Project kick-off: a pair of belt-driven linear slide modules

Builders of small indoor machines keep asking us for two ready-made axes: a long one with its motor fitted, and a short one driven by their own machine. Each is a rail with a carriage that a toothed belt pulls along. We expect to sell 600 pairs a year. It is a mid-priced product, so cost counts, but play and early wear would bring returns.

**Work to be done**
- Working stroke: at least 900 mm on the long slide and 500 mm on the short one, plus room to stop beyond each end.
- Payload lying flat and roughly centred: 15 kg long, 10 kg short.
- Top speed 750 mm/s. Repeatability within 0.3 mm.
- Light dust and a few dry chips; no coolant.

**Room and mass**
- Overall length at most 1,400 mm and 900 mm.
- Width across the motor end at most 220 mm.
- Carriage top at most 60 mm above the machine's bed.
- The pair weighs at most 9 kg.

**What it must fit**
- The long slide ships with our stock NEMA 23 stepper: 56.4 mm square, 82 mm long, 38.1 mm pilot, holes on a 47.14 mm square, 8 mm shaft 24 mm long. It holds 2.2 N m at 3 A and keeps about half of that up to 600 rpm. Its driver, on 36 V, sits in the customer's cabinet.
- The short slide takes the customer's 8 mm coupling, which needs 20 mm of shaft and brings up to 2.2 N m.
- Customers bolt the rail down with M5 nuts for a 5 mm slot, at any point along it.

**How we work**
We are a small machining and assembly shop that cuts modules to order. Other strokes must follow without new tooling. There is no budget for moulds or casting dies, and assembly is by hand with ordinary tools.

---

**Turning stroke, speed and torque into numbers**

1. **One motor turn moves the carriage 75 mm.** A 15-tooth pulley of 5 mm pitch gives 15 × 5 = 75 mm, so 750 mm/s needs 600 rpm, where the motor still has half its torque. No reducer is needed. The pitch radius is 75 / 2π = 11.94 mm, so 2.2 N m gives 184 N at standstill and about 92 N running. A 20-tooth pulley would need only 450 rpm, but it drops the peak to 138 N and is 8 mm larger, which lifts the carriage top to about 59 mm of the 60 allowed.

2. **Each end gets 100 mm to stop in on the long slide, and 50 mm on the short one.** With 15 kg aboard about 16 kg moves. 92 N slows that at 5.75 m/s², and from 750 mm/s it needs 0.75² / (2 × 5.75) = 49 mm. Ends of 50 mm would leave 1 mm to spare and take all that the motor has; over 100 mm, 16 × 0.75² / (2 × 0.1) = 45 N is enough, half of it. The short slide moves about 10.5 kg, which 10.5 × 0.75² / (2 × 0.05) = 59 N stops within 50 mm. The travels become 1,100 and 600 mm. Adding carriage, end plates and buffers gives rails of 1,230 and 690 mm.

**A rail that can be cut to any stroke**

3. **The rail is an aluminium extrusion, 45 × 40 mm, in 6063-T6.** One die serves every length. The section is roughly 630 mm², so both rails weigh 630 × 1,920 mm³ × 2.7 g/cm³ = 3.3 kg. The same section in steel would take 9.5 kg, more than the whole pair may weigh. Three slots, one below and one in each side, take the M5 nuts. The belt runs out in a top channel and returns inside the rail.

4. **The carriage runs on grooved rollers outside two 6 mm hardened rods.** Plain sliding pads at a friction of 0.2 would cost 0.2 × 16 × 9.81 = 31 N, a third of the running force. A size 12 ball rail, with a screw every 25 mm, would need about 49 screws and a machined seat along the long rail. The rods lie in the rail's flanks and need neither. They are laid into open grooves from the side, and the lips are rolled over them to a 5.5 mm mouth.

5. **The rollers turn on upright axes, 63 mm apart across the rail.** The long carriage has six on a 94 mm base, the short one four on 57 mm. The payload loads them along their axes: 15 × 9.81 / 6 or 10 × 9.81 / 4, 25 N each. Two rollers on one side are fixed and set the line. The others sit on eccentric bushes with 0.75 mm throw, which take out the play.

**Keeping the belt's pull off the motor**

6. **Belt tension is 185 N in each run.** With the carriage close to the drive pulley, the short run takes nearly all of the 184 N peak. A lower setting would let it go slack on reversal. Even 185 N has only 1 N to spare, so what cooling and creep take from it must be worked out and added before release. In the other direction that run reaches about 370 N, and the drive pulley is pulled with about 370 + 180 = 550 N.

7. **The pulley has its own shaft and two bearings.** A pulley straight on the motor would save 59 mm of width, but 550 N is several times what a frame-23 motor's bearings are made for. The short slide needs its own shaft anyway. The bearings sit 20 mm to each side of the belt and carry 275 N each at worst. Bending is at most 275 × 20 = 5,500 N mm. Even on an 8 mm round, which is what the set screws' flat leaves, that is 109 MPa, about half the yield of 303 stainless. But it reverses with every turn, so fatigue at the flat's edges governs, and that sum is still to be done. A 698 bearing locates the shaft and a 688 floats.

8. **A jaw coupling joins motor and shaft.** It is rated at 5 N m against 2.2. Two milled cheeks and a plate carry the motor and leave the clamp screws in reach. They start from about 77 cm³ of stock; one milled block of the same outline would start from 212 cm³.

**Tightening the belt at the carriage**

9. **The idler is fixed, and the belt's ends are drawn together under the table.** A moving idler would put over 500 N on its adjusters and would have to stay square. With both housings fixed, the belt simply pulls them onto the rail's ends. Two M3 screws draw the clamps together. At 185 N the belt ends stand 4.0 mm apart on the long slide and 4.8 mm on the short one, within a range of 0 to 8.

10. **Each belt end lies with six teeth in a toothed plate.** The plate's heel hooks behind the floor of an aluminium sleeve. The contact is 15.2 × 2 mm, so 370 N makes 12 MPa. Each belt tooth carries 370 / 6 = 62 N, which has yet to be compared with the belt maker's limit. The grip screws only keep the teeth in mesh.

**Dust, stops and wiring**

11. Acetal end plates follow the rail with 0.7 mm gaps, and oiled felts behind them wipe the rods. Polyurethane buffers take a stall or a slow homing run. The motor's four leads end bare for the driver's terminals. Nothing electrical rides on a carriage.

**Making 600 pairs a year**

- Rails, housings, tables and belt clamps: extruded 6063-T6, sawn and machined. Both housings share one profile, with its window and screw passages already in it.
- Bearing seats: both bored from one side, so that they stay in line.
- Shafts and eccentric bushes: turned 303 stainless. Roller spacers: turned 420, hardened, with ground faces so that all rollers stand at one height.
- Pulleys: sawn from toothed 6061 bar and turned; their rims are rolled over the laser-cut flanges.
- Bearing caps: turned 6061.
- Cheeks, motor plate and toothed plates: milled 6061.
- Covers, pressure strips and end plates: laser-cut sheet; the end plates' pockets and countersinks are milled. The covers are laser-marked after anodising. Felts: die-cut.
- Bought: motor, coupling, belts, bearings, track rollers with their screws, buffers, rods as ground shafting, and standard screws and dowels.

**Assembly and service**

1. Lay the rods into the rail against an end gauge and roll the lips.
2. Build the table with bushes, spacers and rollers. Roll it onto the open rail and turn out the play.
3. Build each housing with bearings, pulley, shaft, cap and buffers. The rods stand out 3 mm and pilot it; four long M4 screws hold it.
4. Roll the table aside. Put in the clamps, thread the belt, mesh its ends, slide in the strips and tighten the grip screws.
5. Roll the table back over the clamps, screw it down, tension the belt and lock it.
6. Fit felts, end plates and covers.
7. On the long slide add coupling, cheeks, motor plate and motor. Tighten the motor's hub last.

To retighten a belt, take off the drive-side end plate, loosen the lock screw on top of the table and turn the two M3 screws. A payload plate that covers the lock screw needs a hole there.

**Check against the brief**

- Stroke: 900 and 500 mm are met, with 1,100 and 600 mm between buffers. That leaves 100 mm to stop in at each end of the long slide and 50 mm on the short one.
- Payload: to be tested. The load on each roller is low, but its axial rating must be confirmed with the supplier.
- Speed: 750 mm/s is met by the ratio at 600 rpm; with full payload it is to be tested. The load's inertia is 15 × 0.0119² = 0.0021 kg m², over 40 times the rotor's, so full payload wants gentle ramps, and less speed if the test shows lost steps. The 100 mm at each end of the long slide leaves room for such ramps: stopping from 750 mm/s takes 45 N, half of what the motor has.
- Repeatability: to be tested, estimated at 0.2 mm. A full step is 75 / 200 = 0.375 mm, so finer positions need microsteps.
- Length: met, 1,344 of 1,400 mm and 804 of 900 mm over the cover screws.
- Width: met, 198 of 220 mm from motor to cap screws.
- Carriage top: met, 51 of 60 mm.
- Mass: met by estimate, about 8 kg of the 9 allowed for the pair.
- Motor, 8 mm coupling and slot nuts: met; the short slide's shaft stands out 24 mm.
- Dust: to be tested. The upper belt run is uncovered.
- Other strokes: met by sawing rail and rods and cutting the belt to length.
- Play and early wear: the bushes take out play; the life of bearings, rollers and rods must still be calculated.
- Moulds and casting dies: met, none is used.
- Ordinary tools: missed. Rod lips and pulley rims need rolling tools, which must be designed.
- Cost: not costed; dies, parts and labour must be priced first.

Weak spots that stay open: the motor plate reaches 5 mm below the rail, so the drive end must overhang the bed, or the rail be packed up 5 mm. It also stands 4 mm above the table top, which matters to a wide payload; customers must be asked if either is in their way. The buffers won't survive a crash at full speed and load, so the machine needs limit switches. Those can't stop a carriage coasting after a power cut, so the buffers must give way to ones that take 16 × 0.75² / 2 = 4.5 J. 
One more needs a warning: there is no brake, so a slide set upright drops its load when power fails, and the running 92 N lifts only 92 / 9.81 = 9.4 kg, carriage included. The brief wants payloads lying flat, so the end covers of both slides and the first page of their instructions say "Level use only - no brake".

design.py (build123d, millimetres) builds the pieces and their assembly, and ends with product, the parts list, where each made piece names the folder of its shop programs. Its other words: bodies: what moves as one, the first standing still; joins: how the copies of a body hold; joints: a tree, each at 0 in the pose drawn; stops: copies that meet at the end of a range; couples: gears, screws, belts and cables; cables: drawn only; order: each copy with the way it comes from, and how far; show: about six seconds of the product at work; stands: false if it is held, hung or bolted down; mounted: what a wall, door or bench holds; set: formed after fitting; carries: the load of its use; yearly: how many are made in a year; spec: the ratings, loads, sizes and flows of such a product; drives: what moves each axis; tools: tool points with their payload. Part 1 of 2:

FILE: design.py
"""Belt-driven linear slides of the 45 mm class: a long one with its stepper, and a short one with a bare input shaft."""

import math

from build123d import *


SIDES = (-1, 1)
UP = (Align.CENTER, Align.CENTER, Align.MIN)
DOWN = (Align.CENTER, Align.CENTER, Align.MAX)
ON_BASE, UNDER = (Align.CENTER, Align.MIN), (Align.CENTER, Align.MAX)

# ISO metric screws
PITCH = {3: 0.5, 4: 0.7, 5: 0.8}
CLEARANCE = {3: 3.4, 4: 4.5, 5: 5.5}
CAP_HEAD = {3: (5.5, 3, 2.5), 4: (7, 4, 3), 5: (8.5, 5, 4)}  # ISO 4762: across, high, key
BUTTON_HEAD = {4: (7.6, 2.2, 2.5), 5: (9.5, 2.75, 3)}  # ISO 7380
SUNK_HEAD = {3: (6.72, 2), 4: (8.96, 2.5)}  # ISO 10642: across, key
PAN_HEAD_D, PAN_HEAD_H = 5.6, 2.4  # ISO 7045 M3
M4_BORE_D, M4_BORE_DEEP = 7.3, 4.5  # counterbore for an M4 cap head
DRILL_POINT = 140
LEAD_IN, MOUTH = 0.4, 0.3  # chamfers of fits, and of small holes
EDGE_R = 0.5
DOWEL_D, DOWEL_L, DOWEL_DEEP = 4, 10, 5.5  # ISO 2338
DOWEL_CORE, DOWEL_DRILLED, DOWEL_GRIP = 3.8, 6.2, 3.98  # the cheeks, which grip the pins, are reamed under size

# Rail
LONG_RAIL, SHORT_RAIL = 1230, 690
RAIL_W, RAIL_H, RAIL_WALL = 45, 40, 2
CHANNEL_W = 22.5
CHANNEL_FLOOR = 29
CAVITY_TOP = 29.5
SLOT_MOUTH, SLOT_LIP, SLOT_W, SLOT_DEEP, SLOT_BEVEL = 5.2, 1.8, 11.5, 6.3, 2.5  # slot 5; its M5 nuts, 8 x 4.1, roll in through the mouth
SIDE_SLOT_Z = 12.5
FLANK_LINE_Z, FLANK_LINE_R = 28, 0.6
ROD_D, ROD_X, ROD_Z = 6, 21, 35  # h6 shafting, chromed as sold, three quarters sunk in the flanks
ROD_GROOVE_W, ROD_MOUTH, ROD_GRIP = 6.2, 5.5, 0.02  # the groove is extruded open, and its lips are rolled tight onto the rod
CAULK_OFFSET, CAULK_W, CAULK_DEEP = 3.85, 1.2, 0.9  # the two vees that the rolls leave beside each rod
ROD_PROUD = 3  # each end pilots a housing
UPPER_PORT, LOWER_PORT = (14.5, 36.5), (12.5, 4.5)  # M4 screw ports
PORT_SLIT, PORT_TAP = 2.1, 12
PORTS = [(side * x, z) for x, z in (UPPER_PORT, LOWER_PORT) for side in SIDES]

# End housings
HOUSING_W, HOUSING_H, HOUSING_R = 55, 50, 1
DRIVE_L, IDLER_L = 60, 45
AXIS_Z = HOUSING_H / 2
DRIVE_AXIS, IDLER_AXIS = DRIVE_L / 2, 28  # from the rail's end; the idler's gives belts of whole teeth
WINDOW_W, WINDOW_H, WINDOW_R = 20, 35, 2.5
FLUTE_X, FLUTE_PITCH, FLUTE_R = 17, 2.3, 0.4  # three fine flutes along each side of the top
COVER_T = 2
COVER_SCREWS = [(-14.5, 46), (14.5, 46), (0, 4)]
BUFFER_AT = COVER_SCREWS[:2]
BUFFER_D, BUFFER_H = 7, 2
BUFFER_STEM_D, BUFFER_STEM_L, BUFFER_BARB_D, BUFFER_BARB_L, BUFFER_HOLE_DEEP = 3, 5, 3.4, 2, 6
M3_TAP = 7
ROD_HOLE_D, ROD_HOLE_DEEP = ROD_D + 0.3, ROD_PROUD + 0.4
DRIVE_TIE_L, IDLER_TIE_L = 65, 50
BEARING_BORE, BEARING_X = 8, 20  # one bearing to each side of the belt, so that they share its pull evenly
BEARING_D, BEARING_W, BEARING_INNER = 16, 5, 10.6  # the far one, which floats: 688, sealed, C3
CAP_BEARING_D, CAP_BEARING_W, CAP_BEARING_INNER = 19, 6, 11.5  # the one under the cap, which locates the shaft: 698, sealed, C3
SEAT_PLAY = 0.01  # H7: the load stands still on the outer rings, and they slide in
SEAT_D, CAP_SEAT_D = BEARING_D + SEAT_PLAY, CAP_BEARING_D + SEAT_PLAY
PASSAGE_D = 17  # between the seats; the far bearing goes through it freely
FLOAT, END_PLAY = 0.3, 0.1  # behind the far bearing, and between the cap and its bearing
RELIEF_D, RELIEF_DEEP = 13, 1  # clears the far bearing's inner ring
SHAFT_HOLE_D = 11  # a sleeve goes in here to back that ring, or a drift to drive the shaft out
CAP_D, CAP_T, CAP_RECESS_D, CAP_SPIGOT_D, CAP_RELIEF_D = 31, 2.5, 31.2, 18.95, 16.5
CAP_SCREWS, CAP_SCREW_R, CAP_TAP = 3, 12.5, 6.3

# Belt and pulleys: HTD 5M, 75 mm a turn
BELT_PITCH, BELT_W, BELT_BACK, BELT_LAND = 5, 15, 1.17, 0.57  # back and land lie outside and inside the cords
BELT_TOOTH = [(0.65, 2), (1.35, 1.25), (1.7, 0)]  # half a tooth: along the belt, below the land
LONG_BELT, SHORT_BELT = 2645, 1565  # as cut
BELT_TENSION, BELT_STIFFNESS = 185, 250000  # N in each run, and E x A of the steel cords
STRETCH = 1 + BELT_TENSION / BELT_STIFFNESS
TEETH = 15
LEAD = TEETH * BELT_PITCH
PITCH_R = LEAD / (2 * math.pi)
PULLEY_R = PITCH_R - BELT_LAND
GROOVE_DEEP, GROOVE_R, GROOVE_TIP_R = 2.2, 1.6, 0.4
PULLEY_FACE = 16
FLANGE_D, FLANGE_T, SPIGOT_D = 27, 1, 17
FLANGE_BORE = SPIGOT_D + 0.3
PULLEY_HALF = PULLEY_FACE / 2 + FLANGE_T
STAKE_D, STAKE_BORE, STAKE_H = 18.4, 15.6, 0.4  # the rim that is rolled over each flange
SET_SCREW_Z, SET_SCREW_L = 4, 5
SHAFT_D, SHAFT_PROUD = BEARING_BORE, 24
PULLEY_BORE, COLLAR_D = 9, 11
JOURNAL_TIGHT, SLIP = 0.004, 0.02  # the middle of k5 under the bearings; the pulley and the coupling slip on
FLAT_L, FLAT_DEEP = 14, 0.5
CENTRE_DEEP, CENTRE_ANGLE = 2, 60  # the centre hole in the long end
SEAT_START, JOURNAL_END = BEARING_X - BEARING_W / 2, BEARING_X + BEARING_W / 2  # the far bearing's faces
SEAT_END = JOURNAL_END + FLOAT
COLLAR_END, SHAFT_END = BEARING_X - CAP_BEARING_W / 2, BEARING_X + CAP_BEARING_W / 2  # the cap bearing's faces
CAP_SPIGOT = HOUSING_W / 2 - CAP_T - SHAFT_END - END_PLAY

# Carriages; y runs from the table's middle toward the idler
LONG_TABLE, SHORT_TABLE = 120, 80
TABLE_W, TABLE_Z, DECK_T, SKIRT_T, SKIRT_H = 90, 51, 10, 3, 23
TOP_RELIEF_W, TOP_RELIEF = 22, 0.4
TUNNEL_W, TUNNEL_H, TUNNEL_R = 21.4, 5.5, 2  # guides the belt blocks, and lets the table roll off them
ROLLER_D, ROLLER_W, ROLLER_HUB_D, ROLLER_HUB_W, ROLLER_REACH = 17, 7, 8.5, 8, 10.5
ROLLER_X = ROD_X + ROLLER_REACH
ROLLER_SCREW_L, ROLLER_SCREW_PLAIN = 18, 9  # the roller sits on the plain part of the shank
LONG_BASE, SHORT_BASE = 47, 28.5
LONG_ROLLERS = [(-1, -LONG_BASE, True), (-1, 0, True), (-1, LONG_BASE, True), (1, -LONG_BASE, False), (1, 0, True), (1, LONG_BASE, False)]  # side, y, on an eccentric
SHORT_ROLLERS = [(-1, -SHORT_BASE, True), (-1, SHORT_BASE, True), (1, -SHORT_BASE, False), (1, SHORT_BASE, False)]
MOUNT_X, PIN_X = 35, 29
LONG_MOUNTS = [(MOUNT_X, -17.5, 5), (MOUNT_X, 17.5, 5), (20, -50, 5), (PIN_X, 30, 4)]  # x to each side, y, thread
SHORT_MOUNTS = [(MOUNT_X, -14, 5), (MOUNT_X, 14, 5), (PIN_X, 0, 4)]
BUSH_HEAD_D, BUSH_HEAD_H = 16, 3
BUSH_D, BUSH_L, THROW = 9, 9.7, 0.75
BUSH_HEAD_PLAY, BUSH_PLAY = 0.2, 0.04
SPANNER_D, SPANNER_R, SPANNER_DEEP, SPANNER_ANGLES = 3, 5.4, 2, (0, 180, 270)
SPACER_D, SPACER_BORE, SPACER_BOSS_D, SPACER_BOSS_H = 14, 5.2, 8.4, 0.5
SPACER_H = TABLE_Z - DECK_T - ROD_Z - ROLLER_HUB_W / 2
END_PLATE_T, END_PLATE_DROP, WIPE_GAP = 3, 1, 0.7
END_SCREW_X, END_SCREW_DROP, END_SCREW_TAP = 40, 6.5, 6
FELT_W, FELT_H, FELT_T, FELT_R = 12, 15, 2, 2  # an oiled felt wipes each rod behind each end plate
FELT_AT, FELT_PRESS = (8, 2.5), 0.3  # its middle, from the rod's; how far the rod presses it back
FELT_POCKET, FELT_PLAY = 1.6, 0.1  # the deck's end squeezes it into this pocket
ANCHOR_Y = 40  # the fixed block's screw, from the table's drive end
TENSION_SLOT_Y, TENSION_SLOT_TRAVEL, TENSION_SLOT_W, TENSION_SLOT_DEEP = 19, 8, 8.4, 2.4

# Belt clamps
BELT_TOP = AXIS_Z + PITCH_R + BELT_BACK
GRIP_TEETH = 6
GRIP_L = GRIP_TEETH * BELT_PITCH
GRIP_W, GRIP_H, GRIP_R = 16, 8.5, 0.4  # the window through a block; it takes a belt slit to 15.5
BLOCK_W, BLOCK_ROOF, BLOCK_FLOOR, BLOCK_R = 21, 6, 2, 2.5
BLOCK_H = BLOCK_ROOF + GRIP_H + BLOCK_FLOOR
JAW_W, JAW_T, HEEL_L, HEEL_H = GRIP_W - 2 * GRIP_R, 4.4, 3, BLOCK_FLOOR  # the toothed plate's heel hooks behind the block's floor
JAW_GROOVE_W, JAW_GROOVE_R = 3.4, 1.5
BLOCK_END = GRIP_L - HEEL_L
STRIP_T, STRIP_HOLE_D = 2, 2.8  # lies on the belt's back, and leaves the teeth no room to lift
GRIP_SCREWS, GRIP_SCREW_L, DOG_D, DOG_L = (8, 22), 6, 2.5, 1.2  # ISO 4028 M4, whose points stand in the strip's holes
LOCK_Y = GRIP_L / 2  # the lock screw, from the belt's end
ANCHOR_EDGE, TONGUE_OVER = 4, 2  # the fixed block's tongue: from its end to its screw, and past the belt's end
GRIP_Y = ANCHOR_Y - ANCHOR_EDGE + TONGUE_OVER  # the belt's fixed end, from the table's drive end
TENSION_X, TENSION_DROP, TENSION_L, TENSION_TAP = 5, 3, 40, 16  # 5.4 above the belt, so that a 10 mm bit holder clears it
ANCHOR_SCREW_L, LOCK_SCREW_L = 10, 8  # both end inside the blocks' roofs
JAW_DROP = BLOCK_ROOF + GRIP_H - JAW_T
STRIP_DROP = TABLE_Z - DECK_T + TUNNEL_H - BELT_TOP - STRIP_T

# Motor bracket
CHEEK_L, CHEEK_T, WEB_H, LUG_L = 50, 9, 31, 9
CHEEK_Y = (DRIVE_L - CHEEK_T) / 2
LUG_Z, LUG_SCREW_L, LUG_TAP = 20.5, 16, 8.3
PLATE_S, PLATE_T = 60, 9
PLATE_SCREW_Z, PLATE_SCREW_L, PLATE_SCREW_TAP = 9, 12, 9
PLATE_BORE = 38.2  # takes the NEMA 23 pilot
MOTOR_FACE = HOUSING_W / 2 + CHEEK_L + PLATE_T

# Stepper: NEMA 23 flange
MOTOR_S, MOTOR_L, MOTOR_CAP, MOTOR_FLANGE, MOTOR_FLAT = 56.4, 82, 10.5, 5, 37
MOTOR_HOLES, MOTOR_HOLE_D, MOTOR_PILOT_D, MOTOR_PILOT_H = 47.14, 5.1, 38.1, 1.6
MOTOR_SHAFT_L, MOTOR_SHAFT_FLAT = 24, 15
CASE_SCREW_X, CASE_SCREW_Y, CASE_NOTCH_D, CASE_NOTCH_DEEP = 25, 15.5, 7, 3
STATOR_BORE, STATOR_YOKE, COIL_END, AIR_GAP = 35, 48, 5, 0.15
MOTOR_BEARING_D, MOTOR_BEARING_W = 22, 7
LEAD_D, LEAD_PITCH, GROMMET_W, GROMMET_H = 1.8, 2.1, 11, 4
LEAD_Z = MOTOR_CAP / 2 + 1.5 - MOTOR_L
MOTOR_SCREW_L = 12  # two, on a diagonal of the flange

# Jaw coupling, size 14
COUPLING_D, HUB_L, SPIDER_L, JAW_ANGLE, JAW_ROOT_D = 30, 11, 13, 48, 13
SPIDER_BORE, LOBE_R = 9, 1.8
COUPLING_X = 55.5  # its middle, from the rail's
COUPLING_TURN = 5
CLAMP_X, CLAMP_SLIT, CLAMP_SEAT, CLAMP_L = 10.5, 1, 4, 12

# Where the two slides and their carriages stand
LONG_AT = (0, COVER_T + DRIVE_L, PLATE_S / 2 - AXIS_Z)
SHORT_AT = (-202, 933, LONG_AT[2])
LONG_CARRIAGE, SHORT_CARRIAGE = 338, 336  # from the rail's drive end


def point_depth(d):
    return d / 2 / math.tan(math.radians(DRILL_POINT / 2))


def drill_depth(size, depth):
    """How deep the full diameter of a blind hole's tap drill goes."""
    return depth + 1.6 * PITCH[size]


def blind_hole(d, depth, core, core_depth, lead_in=0):
    """A hole down from z = 0, tapped or reamed to d over depth, that ends in its drill's point."""
    mouth = [(d / 2 + lead_in, 0), (d / 2, -lead_in)] if lead_in else [(d / 2, 0)]
    with BuildPart() as hole:
        with BuildSketch(Plane.XZ):
            Polygon((0, 0), *mouth, (d / 2, -depth), (core / 2, -depth), (core / 2, -core_depth), (0, -core_depth - point_depth(core)), align=None)
        revolve(axis=Axis.Z)
    return hole.part


def tapped(size, depth):
    return blind_hole(size, depth, size - PITCH[size], drill_depth(size, depth))


def dowel_hole(d):
    return blind_hole(d, DOWEL_DEEP, DOWEL_CORE, DOWEL_DRILLED, LEAD_IN)


def facing(at, normal):
    return Plane(origin=at, z_dir=normal).location


# ---------------------------------------------------------------- rails and rods


def rod_groove():
    """About the rod's middle; the flank lies toward +x."""
    with BuildSketch() as groove:
        with Locations((-ROD_D / 2, 0)):
            SlotOverall(2 * ROD_GROOVE_W, ROD_GROOVE_W, align=(Align.MIN, Align.CENTER))
    return groove.sketch


def rod_seat():
    flank = RAIL_W / 2 - ROD_X
    with BuildSketch() as seat:
        Circle((ROD_D - ROD_GRIP) / 2)
        Rectangle(ROD_D, ROD_MOUTH, align=(Align.MIN, Align.CENTER))
        with Locations(*[(flank, s * CAULK_OFFSET) for s in SIDES]):
            Polygon((-CAULK_DEEP, 0), (0, -CAULK_W / 2), (CAULK_DEEP, 0), (0, CAULK_W / 2), align=None)
    return seat.sketch


def rail_section(rolled=True):
    """As rolled onto the rods, or else as extruded, with open grooves."""
    mouth, half, side = SLOT_MOUTH / 2, SLOT_W / 2, RAIL_W / 2
    slot = [(mouth, 0), (mouth, SLOT_LIP), (half, SLOT_LIP), (half, SLOT_DEEP - SLOT_BEVEL), (half - SLOT_BEVEL, SLOT_DEEP)]
    floor, waist, shoulder = SLOT_DEEP + RAIL_WALL, side - SLOT_DEEP - RAIL_WALL, SIDE_SLOT_Z + half + RAIL_WALL
    cavity = [(waist, floor), (waist, shoulder - 3), (waist + 3, shoulder), (side - RAIL_WALL, shoulder), (side - RAIL_WALL, CAVITY_TOP),
              (CHANNEL_W / 2 + RAIL_WALL, CAVITY_TOP), (CHANNEL_W / 2 + RAIL_WALL, CHANNEL_FLOOR - RAIL_WALL)]
    with BuildSketch() as section:
        Rectangle(RAIL_W, RAIL_H, align=ON_BASE)
        with Locations((0, CHANNEL_FLOOR)):
            Rectangle(CHANNEL_W, RAIL_H, align=ON_BASE, mode=Mode.SUBTRACT)
        Polygon(*cavity, *[(-x, z) for x, z in cavity[::-1]], align=None, mode=Mode.SUBTRACT)  # the belt returns here
        with Locations(Pos(0, 0), *[Pos(s * side, SIDE_SLOT_Z) * Rot(0, 0, s * 90) for s in SIDES]):
            Polygon(*slot, *[(-x, z) for x, z in slot[::-1]], align=None, mode=Mode.SUBTRACT)
        fillet(section.vertices(), EDGE_R)
        with Locations(*[Pos(s * ROD_X, ROD_Z) * Rot(0, 0, 90 - 90 * s) for s in SIDES]):
            add(rod_seat() if rolled else rod_groove(), mode=Mode.SUBTRACT)
        with Locations(*[(s * side, FLANK_LINE_Z) for s in SIDES]):
            Circle(FLANK_LINE_R, mode=Mode.SUBTRACT)
        with Locations(*PORTS):
            Circle((4 - PITCH[4]) / 2, mode=Mode.SUBTRACT)
        with Locations((0, UPPER_PORT[1])):  # the upper ports open into the channel, the lower ones into the cavity
            Rectangle(2 * UPPER_PORT[0], PORT_SLIT, mode=Mode.SUBTRACT)
        with Locations(*PORTS[2:]):
            Rectangle(PORT_SLIT, floor, align=ON_BASE, mode=Mode.SUBTRACT)
    return section.sketch


def rail(length, rolled=True):
    with BuildPart() as part:
        extrude(Plane.XZ * rail_section(rolled), amount=length, dir=(0, 1, 0))
        with Locations(*[facing((x, y, z), (0, way, 0)) for x, z in PORTS for y, way in ((0, -1), (length, 1))]):
            Hole(2, PORT_TAP)
    return part.part


def make_long_rail():
    return rail(LONG_RAIL)


def make_short_rail():
    return rail(SHORT_RAIL)


def pin(d, length):
    with BuildPart() as part:
        Cylinder(d / 2, length, align=UP)
        chamfer(part.edges().filter_by(GeomType.CIRCLE), LEAD_IN)
    return part.part


def make_long_rod():
    return pin(ROD_D, LONG_RAIL + 2 * ROD_PROUD)


def make_short_rod():
    return pin(ROD_D, SHORT_RAIL + 2 * ROD_PROUD)


# ---------------------------------------------------------------- end housings: the rail's end is y = 0, the cap is on +x


def housing_section():
    with BuildSketch() as section:
        RectangleRounded(HOUSING_W, HOUSING_H, HOUSING_R, align=ON_BASE)
        with Locations((0, AXIS_Z)):
            RectangleRounded(WINDOW_W, WINDOW_H, WINDOW_R, mode=Mode.SUBTRACT)
        with Locations(*PORTS):
            Circle(CLEARANCE[4] / 2, mode=Mode.SUBTRACT)
        with Locations(*[(s * (FLUTE_X + k * FLUTE_PITCH), HOUSING_H) for s in SIDES for k in range(3)]):
            Circle(FLUTE_R, mode=Mode.SUBTRACT)
    return section.sketch


def cap_screws(axis):
    """y and z of the screws of a bearing cap; the first is at the top."""
    angles = [2 * math.pi * k / CAP_SCREWS for k in range(CAP_SCREWS)]
    return [(-axis + CAP_SCREW_R * math.sin(a), AXIS_Z + CAP_SCREW_R * math.cos(a)) for a in angles]


def housing(length, axis):
    side = HOUSING_W / 2
    with BuildPart() as part:
        extrude(Plane.XZ * housing_section(), amount=length, dir=(0, -1, 0))
        with Locations(facing((side, -axis, AXIS_Z), (1, 0, 0))):  # a stepped bore: cap seat 19 H7, passage, far seat 16 H7
            CounterBoreHole(CAP_SEAT_D / 2, CAP_RECESS_D / 2, CAP_T, side - COLLAR_END)
            CounterBoreHole(SEAT_D / 2, PASSAGE_D / 2, side + SEAT_START, side + SEAT_END)
            CounterBoreHole(SHAFT_HOLE_D / 2, RELIEF_D / 2, side + SEAT_END + RELIEF_DEEP, HOUSING_W)
            for d, mouth in ((CAP_SEAT_D, CAP_T), (SEAT_D, side + SEAT_START)):
                with Locations((0, 0, -mouth)):
                    Cone(d / 2, d / 2 + LEAD_IN, LEAD_IN, align=DOWN, mode=Mode.SUBTRACT)
        with Locations(*[facing((side - CAP_T, y, z), (1, 0, 0)) for y, z in cap_screws(axis)]):
            add(tapped(3, CAP_TAP), mode=Mode.SUBTRACT)
        with Locations(*[facing((x, -length, z), (0, -1, 0)) for x, z in PORTS]):
            Hole(M4_BORE_D / 2, M4_BORE_DEEP)
        with Locations(*[facing((x, -length, z), (0, -1, 0)) for x, z in COVER_SCREWS]):
            add(tapped(3, M3_TAP), mode=Mode.SUBTRACT)
        with Locations(*[facing((s * ROD_X, 0, ROD_Z), (0, 1, 0)) for s in SIDES]):
            CounterSinkHole(ROD_HOLE_D / 2, ROD_HOLE_D / 2 + LEAD_IN, ROD_HOLE_DEEP, 90)
        with Locations(*[facing((x, 0, z), (0, 1, 0)) for x, z in BUFFER_AT]):
            Hole(BUFFER_STEM_D / 2, BUFFER_HOLE_DEEP)
    return part.part


LUG_SCREWS = [(-DRIVE_AXIS + s * CHEEK_Y, AXIS_Z + t * LUG_Z) for s in SIDES for t in SIDES]
CHEEK_DOWELS = [(-DRIVE_AXIS + s * CHEEK_Y, AXIS_Z) for s in SIDES]


def make_drive_housing():
    side = -HOUSING_W / 2
    with BuildPart() as part:
        add(housing(DRIVE_L, DRIVE_AXIS))
        with Locations(facing((side, -DRIVE_AXIS, AXIS_Z), (-1, 0, 0))):
            Cone(SHAFT_HOLE_D / 2, SHAFT_HOLE_D / 2 + LEAD_IN, LEAD_IN, align=DOWN, mode=Mode.SUBTRACT)
        with Locations(*[facing((side, y, z), (-1, 0, 0)) for y, z in LUG_SCREWS]):
            add(tapped(5, LUG_TAP), mode=Mode.SUBTRACT)
        with Locations(*[facing((side, y, z), (-1, 0, 0)) for y, z in CHEEK_DOWELS]):
            add(dowel_hole(DOWEL_D), mode=Mode.SUBTRACT)
    return part.part


def make_idler_housing():
    return housing(IDLER_L, IDLER_AXIS)


def make_end_cover():
    with BuildPart() as part:
        with BuildSketch():
            RectangleRounded(HOUSING_W, HOUSING_H, HOUSING_R, align=ON_BASE)
            with Locations(*COVER_SCREWS):
                Circle(CLEARANCE[3] / 2, mode=Mode.SUBTRACT)
        extrude(amount=COVER_T)
    return part.part


def make_bearing_cap():
    with BuildPart() as part:
        Cylinder(CAP_D / 2, CAP_T, align=UP)
        Cylinder(CAP_SPIGOT_D / 2, CAP_SPIGOT, align=DOWN)  # bears on the outer ring only
        ends = part.edges().filter_by(GeomType.CIRCLE).sort_by(Axis.Z)
        chamfer([ends[0], ends[-1]], MOUTH)
        with Locations((0, 0, -CAP_SPIGOT)):
            Cylinder(CAP_RELIEF_D / 2, RELIEF_DEEP, align=UP, mode=Mode.SUBTRACT)
        with PolarLocations(CAP_SCREW_R, CAP_SCREWS):
            Hole(CLEARANCE[3] / 2)
    return part.part


# ---------------------------------------------------------------- pulleys and shafts: z = 0 is the belt's middle


def pulley_section():
    with BuildSketch() as section:
        Circle(PULLEY_R)
        with PolarLocations(PULLEY_R - GROOVE_DEEP + GROOVE_R, TEETH):
            Circle(GROOVE_R, mode=Mode.SUBTRACT)
        fillet([v for v in section.vertices() if math.hypot(v.X, v.Y) > PULLEY_R - 0.01 and abs(v.Y) > 0.01], GROOVE_TIP_R)
    return section.sketch


def pulley(rim_d, rim_h):
    with BuildPart() as part:
        extrude(pulley_section(), amount=PULLEY_FACE / 2, both=True)
        Cylinder(SPIGOT_D / 2, 2 * PULLEY_HALF)
        with BuildSketch(Plane.XY.offset(PULLEY_HALF), Plane.XY.offset(-PULLEY_HALF - rim_h)):
            Circle(rim_d / 2)
            Circle(STAKE_BORE / 2, mode=Mode.SUBTRACT)
        extrude(amount=rim_h)
        with Locations(*[facing((0, 0, s * PULLEY_HALF), (0, 0, s)) for s in SIDES]):
            CounterSinkHole(PULLEY_BORE / 2, PULLEY_BORE / 2 + MOUTH, 2 * PULLEY_HALF, 90)
        with Locations(*[facing((0, 0, s * SET_SCREW_Z), (1, 0, 0)) for s in SIDES]):
            Cylinder(2, 2 * PULLEY_R, align=UP, mode=Mode.SUBTRACT)
    return part.part


def make_pulley():
    return pulley(STAKE_D, STAKE_H)


def make_pulley_flange():
    with BuildPart() as part:
        with BuildSketch():
            Circle(FLANGE_D / 2)
            Circle(FLANGE_BORE / 2, mode=Mode.SUBTRACT)
        extrude(amount=FLANGE_T)
    return part.part


def shaft_steps(reach):
    """Diameter, start and end of each step: the input end if it has one, journal, pulley seat, collar, journal."""
    journal = SHAFT_D + JOURNAL_TIGHT
    steps = [(journal, -JOURNAL_END, -SEAT_START), (PULLEY_BORE - SLIP, -SEAT_START, PULLEY_HALF), (COLLAR_D, PULLEY_HALF, COLLAR_END), (journal, COLLAR_END, SHAFT_END)]
    return [(SHAFT_D - SLIP, -reach, -JOURNAL_END)] * (reach > JOURNAL_END) + steps


def shaft(reach):
    with BuildPart() as part:
        for d, start, end in shaft_steps(reach):
            with Locations((0, 0, start)):
                Cylinder(d / 2, end - start, align=UP)
        rims = part.edges().filter_by(GeomType.CIRCLE).sort_by(Axis.Z)
        chamfer([rims[0], rims[-1]], LEAD_IN)
        with Locations((PULLEY_BORE / 2 - FLAT_DEEP, 0, 0)):
            Box(PULLEY_BORE, PULLEY_BORE, FLAT_L, align=(Align.MIN, Align.CENTER, Align.CENTER), mode=Mode.SUBTRACT)
        with Locations((0, 0, -reach)):
            Cone(CENTRE_DEEP * math.tan(math.radians(CENTRE_ANGLE / 2)), 0, CENTRE_DEEP, align=UP, mode=Mode.SUBTRACT)
    return part.part


def make_drive_shaft():
    return shaft(HOUSING_W / 2 + SHAFT_PROUD)


def make_idler_shaft():
    return shaft(JOURNAL_END)


# ---------------------------------------------------------------- carriages: z = 0 is the table's top


def table_section():
    with BuildSketch() as section:
        with Locations((0, -SKIRT_H)):
            Rectangle(TABLE_W, SKIRT_H, align=ON_BASE)
            Rectangle(TABLE_W - 2 * SKIRT_T, SKIRT_H - DECK_T, align=ON_BASE, mode=Mode.SUBTRACT)
        with Locations((0, -DECK_T)):
            Rectangle(TUNNEL_W, TUNNEL_H, align=ON_BASE, mode=Mode.SUBTRACT)
        fillet([v for v in section.vertices() if v.Y != TUNNEL_H - DECK_T], EDGE_R)
        fillet([v for v in section.vertices() if v.Y == TUNNEL_H - DECK_T], TUNNEL_R)
        with Locations((0, -TOP_RELIEF)):
            Rectangle(TOP_RELIEF_W, TOP_RELIEF, align=ON_BASE, mode=Mode.SUBTRACT)
    return section.sketch


def table_studs(rollers):
    return [(s * ROLLER_X, y) for s, y, eccentric in rollers if not eccentric]


def table_threads(rollers, mounts):
    """x, y and size of each thread through the deck."""
    return [(s * x, y, size) for x, y, size in mounts for s in SIDES] + [(x, y, 5) for x, y in table_studs(rollers)]


def table_bushes(rollers):
    return [(s * ROLLER_X, y) for s, y, eccentric in rollers if eccentric]


def table(length, rollers, mounts):
    end = -length / 2
    with BuildPart() as part:
        extrude(Plane.XZ * table_section(), amount=length / 2, both=True)
        for x, y, size in table_threads(rollers, mounts):
            with Locations((x, y, 0)):
                CounterSinkHole(size / 2, size / 2 + MOUTH, DECK_T, 90)
        with Locations(*[facing((x, y, -DECK_T), (0, 0, -1)) for x, y in table_studs(rollers)]):
            Cone(2.5, 2.5 + MOUTH, MOUTH, align=DOWN, mode=Mode.SUBTRACT)
        with Locations(*table_bushes(rollers)):
            CounterBoreHole(BUSH_D / 2, BUSH_HEAD_D / 2, BUSH_HEAD_H, DECK_T)
            with Locations((0, 0, -BUSH_HEAD_H)):
                Cone(BUSH_D / 2, BUSH_D / 2 + LEAD_IN, LEAD_IN, align=DOWN, mode=Mode.SUBTRACT)
        with Locations((0, end + ANCHOR_Y, -TOP_RELIEF)):
            CounterSinkHole(CLEARANCE[4] / 2, SUNK_HEAD[4][0] / 2, DECK_T, 90)
        for width, depth in ((TENSION_SLOT_W, TENSION_SLOT_DEEP), (CLEARANCE[4], DECK_T)):
            with BuildSketch():
                with Locations((0, end + TENSION_SLOT_Y)):
                    SlotCenterToCenter(TENSION_SLOT_TRAVEL, width, rotation=90)
            extrude(amount=-depth, mode=Mode.SUBTRACT)
        with Locations(*[facing((s * END_SCREW_X, way * length / 2, -END_SCREW_DROP), (0, way, 0)) for s in SIDES for way in SIDES]):
            add(tapped(3, END_SCREW_TAP), mode=Mode.SUBTRACT)
    return part.part


def make_long_table():
    return table(LONG_TABLE, LONG_ROLLERS, LONG_MOUNTS)


def make_short_table():
    return table(SHORT_TABLE, SHORT_ROLLERS, SHORT_MOUNTS)


def end_plate_outline():
    """It follows rail, rods and belt closely, and pushes chips aside."""
    with BuildSketch() as outline:
        with Locations((0, -SKIRT_H)):
            RectangleRounded(TABLE_W, SKIRT_H - END_PLATE_DROP, EDGE_R, align=ON_BASE)
        with Locations((0, -TABLE_Z)):
            Rectangle(RAIL_W + 2 * WIPE_GAP, RAIL_H + WIPE_GAP, align=ON_BASE, mode=Mode.SUBTRACT)
            Rectangle(2 * (ROD_X + WIPE_GAP) + ROD_D, ROD_Z, align=ON_BASE, mode=Mode.SUBTRACT)
        with Locations(*[(s * ROD_X, ROD_Z - TABLE_Z) for s in SIDES]):
            Circle(ROD_D / 2 + WIPE_GAP, mode=Mode.SUBTRACT)
        with Locations((0, BELT_TOP + WIPE_GAP - TABLE_Z)):
            Rectangle(CHANNEL_W - 2 * WIPE_GAP, RAIL_H - BELT_TOP, align=ON_BASE)
    return outline.sketch


def felt_pockets():
    return [(s * (ROD_X + FELT_AT[0]), ROD_Z - TABLE_Z + FELT_AT[1]) for s in SIDES]


def make_end_plate():
    """It lies flat on the table's end face, which takes the buffers' force; the two screws only keep it there."""
    with BuildPart() as part:
        extrude(end_plate_outline(), amount=END_PLATE_T)
        with Locations(*[(s * END_SCREW_X, -END_SCREW_DROP, END_PLATE_T) for s in SIDES]):
            CounterSinkHole(CLEARANCE[3] / 2, SUNK_HEAD[3][0] / 2, END_PLATE_T, 90)
        with BuildSketch():
            with Locations(*felt_pockets()):
                RectangleRounded(FELT_W + 2 * FELT_PLAY, FELT_H + 2 * FELT_PLAY, FELT_R + FELT_PLAY)
        extrude(amount=FELT_POCKET, mode=Mode.SUBTRACT)
    return part.part


def felt_outline():
    """About the rod's middle."""
    with BuildSketch() as outline:
        with Locations(FELT_AT):
            RectangleRounded(FELT_W, FELT_H, FELT_R)
        Circle(ROD_D / 2 - FELT_PRESS, mode=Mode.SUBTRACT)
    return outline.sketch


def make_felt_wiper():
    with BuildPart() as part:
        extrude(felt_outline(), amount=FELT_T / 2, both=True)
    return part.part


def spanner_holes():
    return [(SPANNER_R * math.cos(math.radians(a)), SPANNER_R * math.sin(math.radians(a))) for a in SPANNER_ANGLES]


def make_eccentric_bush():
    """Shorter than the deck is thick, so that the roller's screw clamps the deck between its head and the spacer."""
    with BuildPart() as part:
        Cylinder((BUSH_HEAD_D - BUSH_HEAD_PLAY) / 2, BUSH_HEAD_H, align=DOWN)
        Cylinder((BUSH_D - BUSH_PLAY) / 2, BUSH_L, align=DOWN)
        ends = part.edges().filter_by(GeomType.CIRCLE).sort_by(Axis.Z)
        chamfer([ends[0], ends[-1]], MOUTH)
        with Locations(facing((0, THROW, -BUSH_L), (0, 0, -1))):
            CounterSinkHole(2.5, 2.5 + MOUTH, BUSH_L, 90)
        with Locations(*spanner_holes()):
            Hole(SPANNER_D / 2, SPANNER_DEEP)
    return part.part


def make_roller_spacer():
    """Hardened, because it bridges the bore of an eccentric bush under the full pull of the roller's screw."""
    with BuildPart() as part:
        Cylinder(SPACER_D / 2, SPACER_H - SPACER_BOSS_H, align=DOWN)
        Cylinder(SPACER_BOSS_D / 2, SPACER_H, align=DOWN)  # bears on the roller's inner ring only
        with Locations(facing((0, 0, -SPACER_H), (0, 0, -1))):
            CounterSinkHole(SPACER_BORE / 2, SPACER_BORE / 2 + MOUTH, SPACER_H, 90)
    return part.part


# ---------------------------------------------------------------- belt clamps: the grip starts at y = 0, and the belt leaves toward +y


def block_section():
    with BuildSketch() as section:
        Rectangle(BLOCK_W, BLOCK_H, align=UNDER)
        fillet(section.vertices().group_by(Axis.Y)[0], EDGE_R)
        fillet(section.vertices().group_by(Axis.Y)[-1], BLOCK_R)
        with Locations((0, -BLOCK_ROOF)):
            RectangleRounded(GRIP_W, GRIP_H, GRIP_R, align=UNDER, mode=Mode.SUBTRACT)
    return section.sketch


def belt_block(start, screw_y):
    """A sleeve round toothed plate, belt and strip. The belt's pull goes through the plate's heel into its floor, and through no grip screw."""
    with BuildPart() as part:
        extrude(Plane.XZ.offset(-start) * block_section(), amount=BLOCK_END - start, dir=(0, 1, 0))
        with Locations(*[(0, y, 0) for y in (screw_y, *GRIP_SCREWS)]):
            CounterSinkHole(2, 2 + MOUTH, BLOCK_ROOF, 90)
    return part.part


def make_fixed_block():
    with BuildPart() as part:
        add(belt_block(-TONGUE_OVER, ANCHOR_EDGE - TONGUE_OVER))
        with Locations((0, HEEL_L, -BLOCK_ROOF)):  # the other clamp's end passes under the tongue
            Box(2 * BLOCK_W, GRIP_L, BLOCK_H, align=(Align.CENTER, Align.MAX, Align.MAX), mode=Mode.SUBTRACT)
        with Locations(*[facing((s * TENSION_X, -TONGUE_OVER, -TENSION_DROP), (0, -1, 0)) for s in SIDES]):
            add(blind_hole(3, TENSION_TAP, 3 - PITCH[3], drill_depth(3, TENSION_TAP), MOUTH), mode=Mode.SUBTRACT)
    return part.part


def make_sliding_block():
    with BuildPart() as part:
        add(belt_block(HEEL_L, LOCK_Y))
        with Locations(*[facing((s * TENSION_X, BLOCK_END, -TENSION_DROP), (0, 1, 0)) for s in SIDES]):
            Hole(CLEARANCE[3] / 2, GRIP_L)
    return part.part


def make_toothed_plate():
    with BuildPart() as part:
        Box(JAW_W, GRIP_L, JAW_T, align=(Align.CENTER, Align.MIN, Align.MAX))
        Box(JAW_W, HEEL_L, JAW_T + HEEL_H, align=(Align.CENTER, Align.MIN, Align.MAX))
        with BuildSketch(Plane.YZ):  # grooves for HTD 5M teeth
            with Locations((GRIP_L / 2, 0)):
                with GridLocations(BELT_PITCH, 0, GRIP_TEETH, 1):
                    RectangleRounded(JAW_GROOVE_W, 2 * GROOVE_DEEP, JAW_GROOVE_R)
        extrude(amount=JAW_W / 2, both=True, mode=Mode.SUBTRACT)
    return part.part


def make_pressure_strip():
    with BuildPart() as part:
        with BuildSketch():
            RectangleRounded(JAW_W, GRIP_L, STRIP_T, align=ON_BASE)
            with Locations(*[(0, y) for y in GRIP_SCREWS]):
                Circle(STRIP_HOLE_D / 2, mode=Mode.SUBTRACT)
        extrude(amount=STRIP_T)
    return part.part


# ---------------------------------------------------------------- motor bracket


def make_cheek():
    """x = 0 lies on the housing; the web points to -x."""
    with BuildPart() as part:
        with BuildSketch(Plane.XZ):
            Rectangle(LUG_L, HOUSING_H, align=(Align.MAX, Align.CENTER))
            Rectangle(CHEEK_L, WEB_H, align=(Align.MAX, Align.CENTER))
        extrude(amount=CHEEK_T / 2, both=True)
        with Locations(*[facing((-LUG_L, 0, s * LUG_Z), (-1, 0, 0)) for s in SIDES]):
            Hole(CLEARANCE[5] / 2, LUG_L)
        with Locations(*[facing((-CHEEK_L, 0, s * PLATE_SCREW_Z), (-1, 0, 0)) for s in SIDES]):
            add(tapped(4, PLATE_SCREW_TAP), mode=Mode.SUBTRACT)
        with Locations(facing((0, 0, 0), (1, 0, 0)), facing((-CHEEK_L, 0, 0), (-1, 0, 0))):
            add(dowel_hole(DOWEL_GRIP), mode=Mode.SUBTRACT)
    return part.part


def make_motor_plate():
    """z = 0 takes a NEMA 23 flange."""
    with BuildPart() as part:
        Box(PLATE_S, PLATE_S, PLATE_T, align=DOWN)
        chamfer(part.edges().filter_by(Axis.Z), LEAD_IN)
        CounterSinkHole(PLATE_BORE / 2, PLATE_BORE / 2 + LEAD_IN, PLATE_T, 90)
        with GridLocations(MOTOR_HOLES, MOTOR_HOLES, 2, 2):
            Hole(2.5)
        with GridLocations(2 * PLATE_SCREW_Z, 2 * CHEEK_Y, 2, 2):
            CounterBoreHole(CLEARANCE[4] / 2, M4_BORE_D / 2, M4_BORE_DEEP)
        with Locations(*[facing((0, s * CHEEK_Y, -PLATE_T), (0, 0, -1)) for s in SIDES]):
            CounterSinkHole(DOWEL_D / 2, DOWEL_D / 2 + LEAD_IN, PLATE_T, 90)
    return part.part


# ---------------------------------------------------------------- bought: belts, bearings, rollers, buffers


def clamp_gap(rail_length, belt_length):
    """Between the ends of the tightened belt: 4.0 and 4.8. The slot allows 0 to 8, which covers a belt 2 mm off its length and leaves 2 mm to take up later."""
    return 2 * (DRIVE_AXIS + rail_length + IDLER_AXIS) + LEAD - belt_length * STRETCH


def belt(rail_length, length, end):
    """Open belt from its end in the fixed clamp, round the idler and the drive pulley, back to the sliding clamp. z = 0 is the shafts' height."""
    near, far, gap = -DRIVE_AXIS, rail_length + IDLER_AXIS, clamp_gap(rail_length, length)
    run, wrap = far - near, LEAD / 2

    def at(s, h):
        s, r = (s + end - near) % (2 * run + LEAD), PITCH_R + h
        if s < run:
            return near + s, r
        if s < run + wrap:
            return far + r * math.sin((s - run) / PITCH_R), r * math.cos((s - run) / PITCH_R)
        if s < 2 * run + wrap:
            return far - (s - run - wrap), -r
        return near - r * math.sin((s - 2 * run - wrap) / PITCH_R), -r * math.cos((s - 2 * run - wrap) / PITCH_R)

    count, back = length // BELT_PITCH, PITCH_R + BELT_BACK
    tooth = [(-u, h) for u, h in BELT_TOOTH[::-1]] + BELT_TOOTH
    teeth = [at((k + 0.5) * BELT_PITCH * STRETCH + u, -BELT_LAND - h) for k in range(count) for u, h in tooth]
    inside = [(far, back), (end, back), (end, PULLEY_R), *teeth, (end - gap, PULLEY_R), (end - gap, back), (near, back)]
    with BuildLine() as outside:
        ThreePointArc((near, back), (near - back, 0), (near, -back))
        Line((near, -back), (far, -back))
        ThreePointArc((far, -back), (far + back, 0), (far, back))
    side = Face(Wire([*Wire.make_polygon(inside, close=False).edges(), *outside.edges()]))
    with BuildPart() as part:
        extrude(Plane.YZ.offset(-BELT_W / 2) * side, amount=BELT_W, dir=(1, 0, 0), clean=False)
    return part.part


LONG_ANCHOR = LONG_CARRIAGE - LONG_TABLE / 2 + GRIP_Y
SHORT_ANCHOR = SHORT_CARRIAGE - SHORT_TABLE / 2 + GRIP_Y
LONG_GAP, SHORT_GAP = clamp_gap(LONG_RAIL, LONG_BELT), clamp_gap(SHORT_RAIL, SHORT_BELT)


def make_long_belt():
    return belt(LONG_RAIL, LONG_BELT, LONG_ANCHOR)


def make_short_belt():
    return belt(SHORT_RAIL, SHORT_BELT, SHORT_ANCHOR)


def ring(bore, d, width):
    with BuildPart() as part:
        Cylinder(d / 2, width, align=UP)
        Hole(bore / 2)
    return part.part


def outer_ring(inner, d, width):
    with BuildPart() as part:
        Cylinder(d / 2, width, align=UP)
        with Locations((0, 0, 0.15), (0, 0, width - 0.15)):  # the seals lie below the faces
            Cylinder(d / 2 - 1.2, 0.3, mode=Mode.SUBTRACT)
        Hole(inner / 2 + 0.05)
    return part.part


def make_bearing_inner():
    return ring(BEARING_BORE, BEARING_INNER, BEARING_W)


def make_bearing_outer():
    return outer_ring(BEARING_INNER, BEARING_D, BEARING_W)


def make_cap_bearing_inner():
    return ring(BEARING_BORE, CAP_BEARING_INNER, CAP_BEARING_W)


def make_cap_bearing_outer():
    return outer_ring(CAP_BEARING_INNER, CAP_BEARING_D, CAP_BEARING_W)


def make_roller_hub():
    with BuildPart() as part:
        Cylinder(ROLLER_HUB_D / 2, ROLLER_HUB_W)
        Hole(2.5)
    return part.part


def make_roller():
    with BuildPart() as part:
        with BuildSketch(Plane.XZ):
            with Locations((ROLLER_HUB_D / 2 + 0.05, 0)):
                Rectangle((ROLLER_D - ROLLER_HUB_D) / 2 - 0.05, ROLLER_W, align=(Align.MIN, Align.CENTER))
            with Locations((ROLLER_REACH + 0.02, 0)):
                Circle(ROD_D / 2 + 0.02, mode=Mode.SUBTRACT)
        revolve(axis=Axis.Z)
    return part.part


def make_buffer():
    with BuildPart() as part:
        Cylinder(BUFFER_D / 2, BUFFER_H, align=UP)
        fillet(part.edges().sort_by(Axis.Z)[-1], BUFFER_H - 0.2)
        Cylinder(BUFFER_STEM_D / 2, BUFFER_STEM_L - BUFFER_BARB_L, align=DOWN)
        with Locations((0, 0, -BUFFER_STEM_L)):
            Cone(BUFFER_STEM_D / 2 - LEAD_IN, BUFFER_BARB_D / 2, BUFFER_BARB_L, align=UP)
    return part.part


# ---------------------------------------------------------------- bought: stepper; z = 0 is its flange, and the leads leave at -y


def motor_section():
    with BuildSketch() as section:
        Rectangle(MOTOR_S, MOTOR_S)
        with GridLocations(MOTOR_FLAT + MOTOR_S / 2, MOTOR_FLAT + MOTOR_S / 2, 2, 2):
            RectangleRounded(MOTOR_S / 2, MOTOR_S / 2, (MOTOR_HOLES - MOTOR_FLAT) / 2, mode=Mode.SUBTRACT)
        fillet([v for v in section.vertices() if max(abs(v.X), abs(v.Y)) > MOTOR_S / 2 - 0.01], 1.5)
        with GridLocations(2 * CASE_SCREW_X, 2 * CASE_SCREW_Y, 2, 2):
            Circle(1.5, mode=Mode.SUBTRACT)
    return section.sketch


def make_motor_front():
    with BuildPart() as part:
        with BuildSketch():
            RectangleRounded(MOTOR_S, MOTOR_S, 3.5)
        extrude(amount=-MOTOR_FLANGE)
        extrude(motor_section(), amount=-MOTOR_CAP)
        Cylinder(MOTOR_PILOT_D / 2, MOTOR_PILOT_H, align=UP)
        with GridLocations(MOTOR_HOLES, MOTOR_HOLES, 2, 2):
            Hole(MOTOR_HOLE_D / 2)
        with GridLocations(2 * CASE_SCREW_X, 2 * CASE_SCREW_Y, 2, 2):
            Hole(1.5)
        with BuildSketch():
            with GridLocations(2 * CASE_SCREW_X + CASE_NOTCH_D, 2 * CASE_SCREW_Y, 2, 2):
                SlotCenterToCenter(CASE_NOTCH_D, CASE_NOTCH_D)
        extrude(amount=-CASE_NOTCH_DEEP, mode=Mode.SUBTRACT)
        with BuildSketch(Plane.XY.offset(-MOTOR_CAP)):  # room for the coils' ends
            Circle(STATOR_YOKE / 2)
            Circle(MOTOR_BEARING_D / 2 + 3, mode=Mode.SUBTRACT)
        extrude(amount=COIL_END + 1, mode=Mode.SUBTRACT)
        Cylinder(MOTOR_BEARING_D / 2, MOTOR_CAP, align=DOWN, mode=Mode.SUBTRACT)
        Hole(RELIEF_D / 2)
    return part.part


def coil_slots():
    with BuildSketch() as slots:
        Circle(STATOR_YOKE / 2 - 0.5)
        Circle(STATOR_BORE / 2 + 1.5, mode=Mode.SUBTRACT)
        with PolarLocations(STATOR_BORE / 2, 8):
            Rectangle(STATOR_BORE / 2, 6, mode=Mode.SUBTRACT)
    return slots.sketch


def make_motor_stator():
    with BuildPart() as part:
        with BuildSketch(Plane.XY.offset(-MOTOR_CAP)):
            add(motor_section())
            Circle(STATOR_BORE / 2, mode=Mode.SUBTRACT)
            add(coil_slots(), mode=Mode.SUBTRACT)  # eight poles
        extrude(amount=2 * MOTOR_CAP - MOTOR_L)
    return part.part


def make_motor_winding():
    with BuildPart() as part:
        extrude(Plane.XY.offset(-MOTOR_CAP) * coil_slots(), amount=2 * MOTOR_CAP - MOTOR_L)
        with BuildSketch(Plane.XY.offset(-MOTOR_CAP), Plane.XY.offset(MOTOR_CAP - MOTOR_L - COIL_END)):
            Circle(STATOR_YOKE / 2 - 0.5)
            Circle(STATOR_BORE / 2 + 1.5, mode=Mode.SUBTRACT)
        extrude(amount=COIL_END)
    return part.part


def make_motor_rear():
    with BuildPart() as part:
        extrude(Plane.XY.offset(-MOTOR_L) * motor_section(), amount=MOTOR_CAP)
        fillet(part.faces().sort_by(Axis.Z)[0].outer_wire().edges(), EDGE_R)
        with BuildSketch(Plane.XY.offset(MOTOR_CAP - MOTOR_L)):
            Circle(STATOR_YOKE / 2)
            Circle(MOTOR_BEARING_D / 2 + 3, mode=Mode.SUBTRACT)
        extrude(amount=-COIL_END - 1, mode=Mode.SUBTRACT)
        with Locations((0, 0, MOTOR_CAP - MOTOR_L)):
            CounterBoreHole(RELIEF_D / 2, MOTOR_BEARING_D / 2, MOTOR_BEARING_W + 1.5, MOTOR_BEARING_W + 2)
        with Locations((0, -STATOR_YOKE / 2, LEAD_Z)):
            Box(GROMMET_W, MOTOR_S - STATOR_YOKE + 2, GROMMET_H, mode=Mode.SUBTRACT)
    return part.part


def make_motor_rotor():
    with BuildPart() as part:
        with Locations((0, 0, MOTOR_SHAFT_L)):
            Cylinder(SHAFT_D / 2, MOTOR_SHAFT_L + MOTOR_L - 2, align=DOWN)
        chamfer(part.edges().filter_by(GeomType.CIRCLE), LEAD_IN)
        with Locations((SHAFT_D / 2 - FLAT_DEEP, 0, MOTOR_SHAFT_L)):
            Box(SHAFT_D, SHAFT_D, MOTOR_SHAFT_FLAT, align=(Align.MIN, Align.CENTER, Align.MAX), mode=Mode.SUBTRACT)
        with Locations((0, 0, -MOTOR_L / 2)):  # the magnet between two iron cups, whose 50 teeth are left off
            Cylinder(STATOR_BORE / 2 - 2, 3)
        with Locations((0, 0, -MOTOR_L / 2 + 1.5), (0, 0, MOTOR_CAP + 1 - MOTOR_L)):
            Cylinder(STATOR_BORE / 2 - AIR_GAP, MOTOR_L / 2 - MOTOR_CAP - 2.5, align=UP)
        with Locations((0, 0, -MOTOR_BEARING_W)):
            Cylinder(COLLAR_D / 2, MOTOR_L - 2 * MOTOR_BEARING_W - 2, align=DOWN)
    return part.part


def make_motor_bearing():
    return ring(SHAFT_D + 0.06, MOTOR_BEARING_D, MOTOR_BEARING_W)  # a 608 ball bearing as one ring


def make_motor_grommet():
    with BuildPart() as part:
        with Locations((0, -STATOR_YOKE / 2, LEAD_Z)):
            Box(GROMMET_W, (MOTOR_S - STATOR_YOKE) / 2 + 1, GROMMET_H, align=(Align.CENTER, Align.MAX, Align.CENTER))
        with BuildSketch(Plane.XZ):
            with Locations((0, LEAD_Z)):
                with GridLocations(LEAD_PITCH, 0, 4, 1):
                    Circle(LEAD_D / 2)
        extrude(amount=MOTOR_S, mode=Mode.SUBTRACT)
    return part.part


# ---------------------------------------------------------------- bought: jaw coupling; z = 0 is the spider's middle


def coupling_jaws(count):
    half = math.radians(JAW_ANGLE / 2)
    with BuildSketch() as jaws:
        with PolarLocations(0, count, 90):
            Polygon((0, 0), (COUPLING_D * math.cos(half), -COUPLING_D * math.sin(half)), (COUPLING_D * math.cos(half), COUPLING_D * math.sin(half)), align=None)
        Circle(JAW_ROOT_D / 2, mode=Mode.SUBTRACT)
        Circle(COUPLING_D / 2, mode=Mode.INTERSECT)
    return jaws.sketch

def make_coupling_hub():
    middle = -(SPIDER_L + HUB_L) / 2
    with BuildPart() as part:
        with Locations((0, 0, middle)):
            Cylinder(COUPLING_D / 2, HUB_L)
        chamfer(part.edges().sort_by(Axis.Z)[0], EDGE_R)
        extrude(Plane.XY.offset(-SPIDER_L / 2) * coupling_jaws(2), amount=SPIDER_L - 0.7)
        Hole(SHAFT_D / 2)
        with Locations((0, 0, middle)):
            Box(COUPLING_D, CLAMP_SLIT, HUB_L, align=(Align.MIN, Align.CENTER, Align.CENTER), mode=Mode.SUBTRACT)
        with Locations(facing((CLAMP_X, CLAMP_SEAT, middle), (0, 1, 0))):
            Cylinder(CAP_HEAD[3][0] / 2 + 0.25, COUPLING_D, align=UP, mode=Mode.SUBTRACT)
            CounterBoreHole(1.5, CLEARANCE[3] / 2, CLAMP_SEAT, COUPLING_D)
    return part.part


def make_spider():
    with BuildPart() as part:
        Cylinder(COUPLING_D / 2 - 0.2, SPIDER_L)
        extrude(coupling_jaws(4), amount=SPIDER_L, both=True, mode=Mode.SUBTRACT)
        fillet([e for e in part.edges().filter_by(GeomType.LINE) if abs(e.center().Z) > 1], LOBE_R)
        Hole(SPIDER_BORE / 2)
    return part.part


# ---------------------------------------------------------------- bought: screws


def key_socket(key, top, depth):
    with BuildPart() as part:
        with BuildSketch(Plane.XY.offset(top)):
            RegularPolygon(key / 2, 6, major_radius=False)
        extrude(amount=-depth)
    return part.part


def shank(size, length):
    with BuildPart() as part:
        Cylinder(size / 2, length, align=DOWN)
        chamfer(part.edges().sort_by(Axis.Z)[0], 0.12 * size)
    return part.part


def make_cap_screw(size, length):
    d, h, key = CAP_HEAD[size]
    with BuildPart() as part:
        Cylinder(d / 2, h, align=UP)
        chamfer(part.edges().sort_by(Axis.Z)[-1], h / 10)
        add(shank(size, length))
        add(key_socket(key, h, 0.55 * h), mode=Mode.SUBTRACT)
    return part.part


def domed_head(d, h, rim, crown):
    with BuildPart() as part:
        with BuildSketch(Plane.XZ):
            with BuildLine():
                Polyline((crown / 2, h), (0, h), (0, 0), (d / 2, 0), (d / 2, rim))
                RadiusArc((d / 2, rim), (crown / 2, h), -0.55 * d)
            make_face()
        revolve(axis=Axis.Z)
    return part.part


def make_button_screw(size, length):
    d, h, key = BUTTON_HEAD[size]
    with BuildPart() as part:
        add(domed_head(d, h, 0.15 * h, 1.25 * key))
        add(shank(size, length))
        add(key_socket(key, h, 0.6 * h), mode=Mode.SUBTRACT)
    return part.part


def make_pan_screw(length):
    with BuildPart() as part:
        add(domed_head(PAN_HEAD_D, PAN_HEAD_H, 1, 2))
        add(shank(3, length))
        with Locations((0, 0, PAN_HEAD_H)):
            Box(3, 0.7, 1.4, align=DOWN, mode=Mode.SUBTRACT)
            Box(0.7, 3, 1.4, align=DOWN, mode=Mode.SUBTRACT)
    return part.part


def make_sunk_screw(size, length):
    d, key = SUNK_HEAD[size]
    with BuildPart() as part:
        Cone(size / 2, d / 2, (d - size) / 2, align=DOWN)
        add(shank(size, length))
        add(key_socket(key, 0, 0.44 * size), mode=Mode.SUBTRACT)
    return part.part


def make_set_screw():
    with BuildPart() as part:
        add(shank(4, SET_SCREW_L))
        add(key_socket(2, 0, 2), mode=Mode.SUBTRACT)
    return part.part


def make_grip_screw():
    with BuildPart() as part:
        Cylinder(2, GRIP_SCREW_L - DOG_L, align=DOWN)
        Cylinder(DOG_D / 2, GRIP_SCREW_L, align=DOWN)
        add(key_socket(2, 0, 2), mode=Mode.SUBTRACT)
    return part.part


# ---------------------------------------------------------------- places

HALF_TURN = Rot(0, 0, 180)
LONG, SHORT = Pos(*LONG_AT), Pos(*SHORT_AT) * HALF_TURN
ENDS = [LONG, LONG * Pos(0, LONG_RAIL, 0) * HALF_TURN, SHORT, SHORT * Pos(0, SHORT_RAIL, 0) * HALF_TURN]  # long drive, long idler, short drive, short idler
END_LENGTHS, END_AXES = [DRIVE_L, IDLER_L] * 2, [DRIVE_AXIS, IDLER_AXIS] * 2
BELT_ENDS = [LONG_ANCHOR - LONG_GAP, LONG_RAIL - LONG_ANCHOR, SHORT_ANCHOR - SHORT_GAP, SHORT_RAIL - SHORT_ANCHOR]  # from each housing's face
TABLES = [LONG * Pos(0, LONG_CARRIAGE, TABLE_Z), SHORT * Pos(0, SHORT_CARRIAGE, TABLE_Z)]
TABLE_LENGTHS = [LONG_TABLE, SHORT_TABLE]
TOWARD_CAP = Rot(0, 90, 0) * HALF_TURN  # z along the shaft, x up


def pulley_turn(to_belt_end):
    """The pulley meshes with the belt, with the groove of its set screws toward the cover."""
    step = 360 / TEETH
    turn = (BELT_PITCH / 2 - to_belt_end / STRETCH) / BELT_PITCH * step
    return turn + step * round((90 - turn) / step)


AXLES = [end * Pos(0, -axis, AXIS_Z) for end, axis in zip(ENDS, END_AXES)]
PULLEYS = [axle * Rot(pulley_turn(axis + reach), 0, 0) * TOWARD_CAP for axle, axis, reach in zip(AXLES, END_AXES, BELT_ENDS)]
BEARINGS, CAP_BEARINGS, CAPS = ([axle * TOWARD_CAP * Pos(0, 0, z) for axle in AXLES] for z in (-JOURNAL_END, COLLAR_END, HOUSING_W / 2 - CAP_T))
COVERS = [end * Pos(0, -length, 0) * Rot(90, 0, 0) for end, length in zip(ENDS, END_LENGTHS)]
END_PLATES = [place * Rot(0, 0, turn) * Pos(0, -length / 2, 0) * Rot(90, 0, 0) for place, length in zip(TABLES, TABLE_LENGTHS) for turn in (0, 180)]
STATIONS = [(place * Pos(s * ROLLER_X, y, 0), s, eccentric) for place, rollers in zip(TABLES, (LONG_ROLLERS, SHORT_ROLLERS)) for s, y, eccentric in rollers]
ROLLERS = [place * Pos(0, THROW * eccentric, ROD_Z - TABLE_Z) for place, s, eccentric in STATIONS]
ANCHORS = [place * Pos(0, GRIP_Y - length / 2, TUNNEL_H - DECK_T) for place, length in zip(TABLES, TABLE_LENGTHS)]
CLAMPS = [anchor * step for anchor, gap in zip(ANCHORS, (LONG_GAP, SHORT_GAP)) for step in (Pos(0, 0, 0), Pos(0, -gap, 0) * HALF_TURN)]  # fixed, sliding
CHEEKS = [LONG * Pos(-HOUSING_W / 2, y, z) for y, z in CHEEK_DOWELS]
MOTOR = AXLES[0] * Pos(-MOTOR_FACE, 0, 0) * TOWARD_CAP
PLATE = MOTOR * Rot(180, 0, 0)
COUPLING = AXLES[0] * Pos(-COUPLING_X, 0, 0) * Rot(COUPLING_TURN, 0, 0) * Rot(0, 90, 0) * Rot(0, 0, 90)
HUBS = [COUPLING, COUPLING * Rot(180, 0, 0) * Rot(0, 0, 90)]

if __name__ == "__main__":
    long_rod, short_rod, drive_housing, idler_housing = make_long_rod(), make_short_rod(), make_drive_housing(), make_idler_housing()
    cover, cap, buffer, wheel, flange = make_end_cover(), make_bearing_cap(), make_buffer(), make_pulley(), make_pulley_flange()
    drive_shaft, idler_shaft, inner, outer = make_drive_shaft(), make_idler_shaft(), make_bearing_inner(), make_bearing_outer()
    cap_inner, cap_outer, felt, strip = make_cap_bearing_inner(), make_cap_bearing_outer(), make_felt_wiper(), make_pressure_strip()
    end_plate, bush, spacer, roller, roller_hub = make_end_plate(), make_eccentric_bush(), make_roller_spacer(), make_roller(), make_roller_hub()
    fixed_block, sliding_block, jaw, cheek, hub = make_fixed_block(), make_sliding_block(), make_toothed_plate(), make_cheek(), make_coupling_hub()
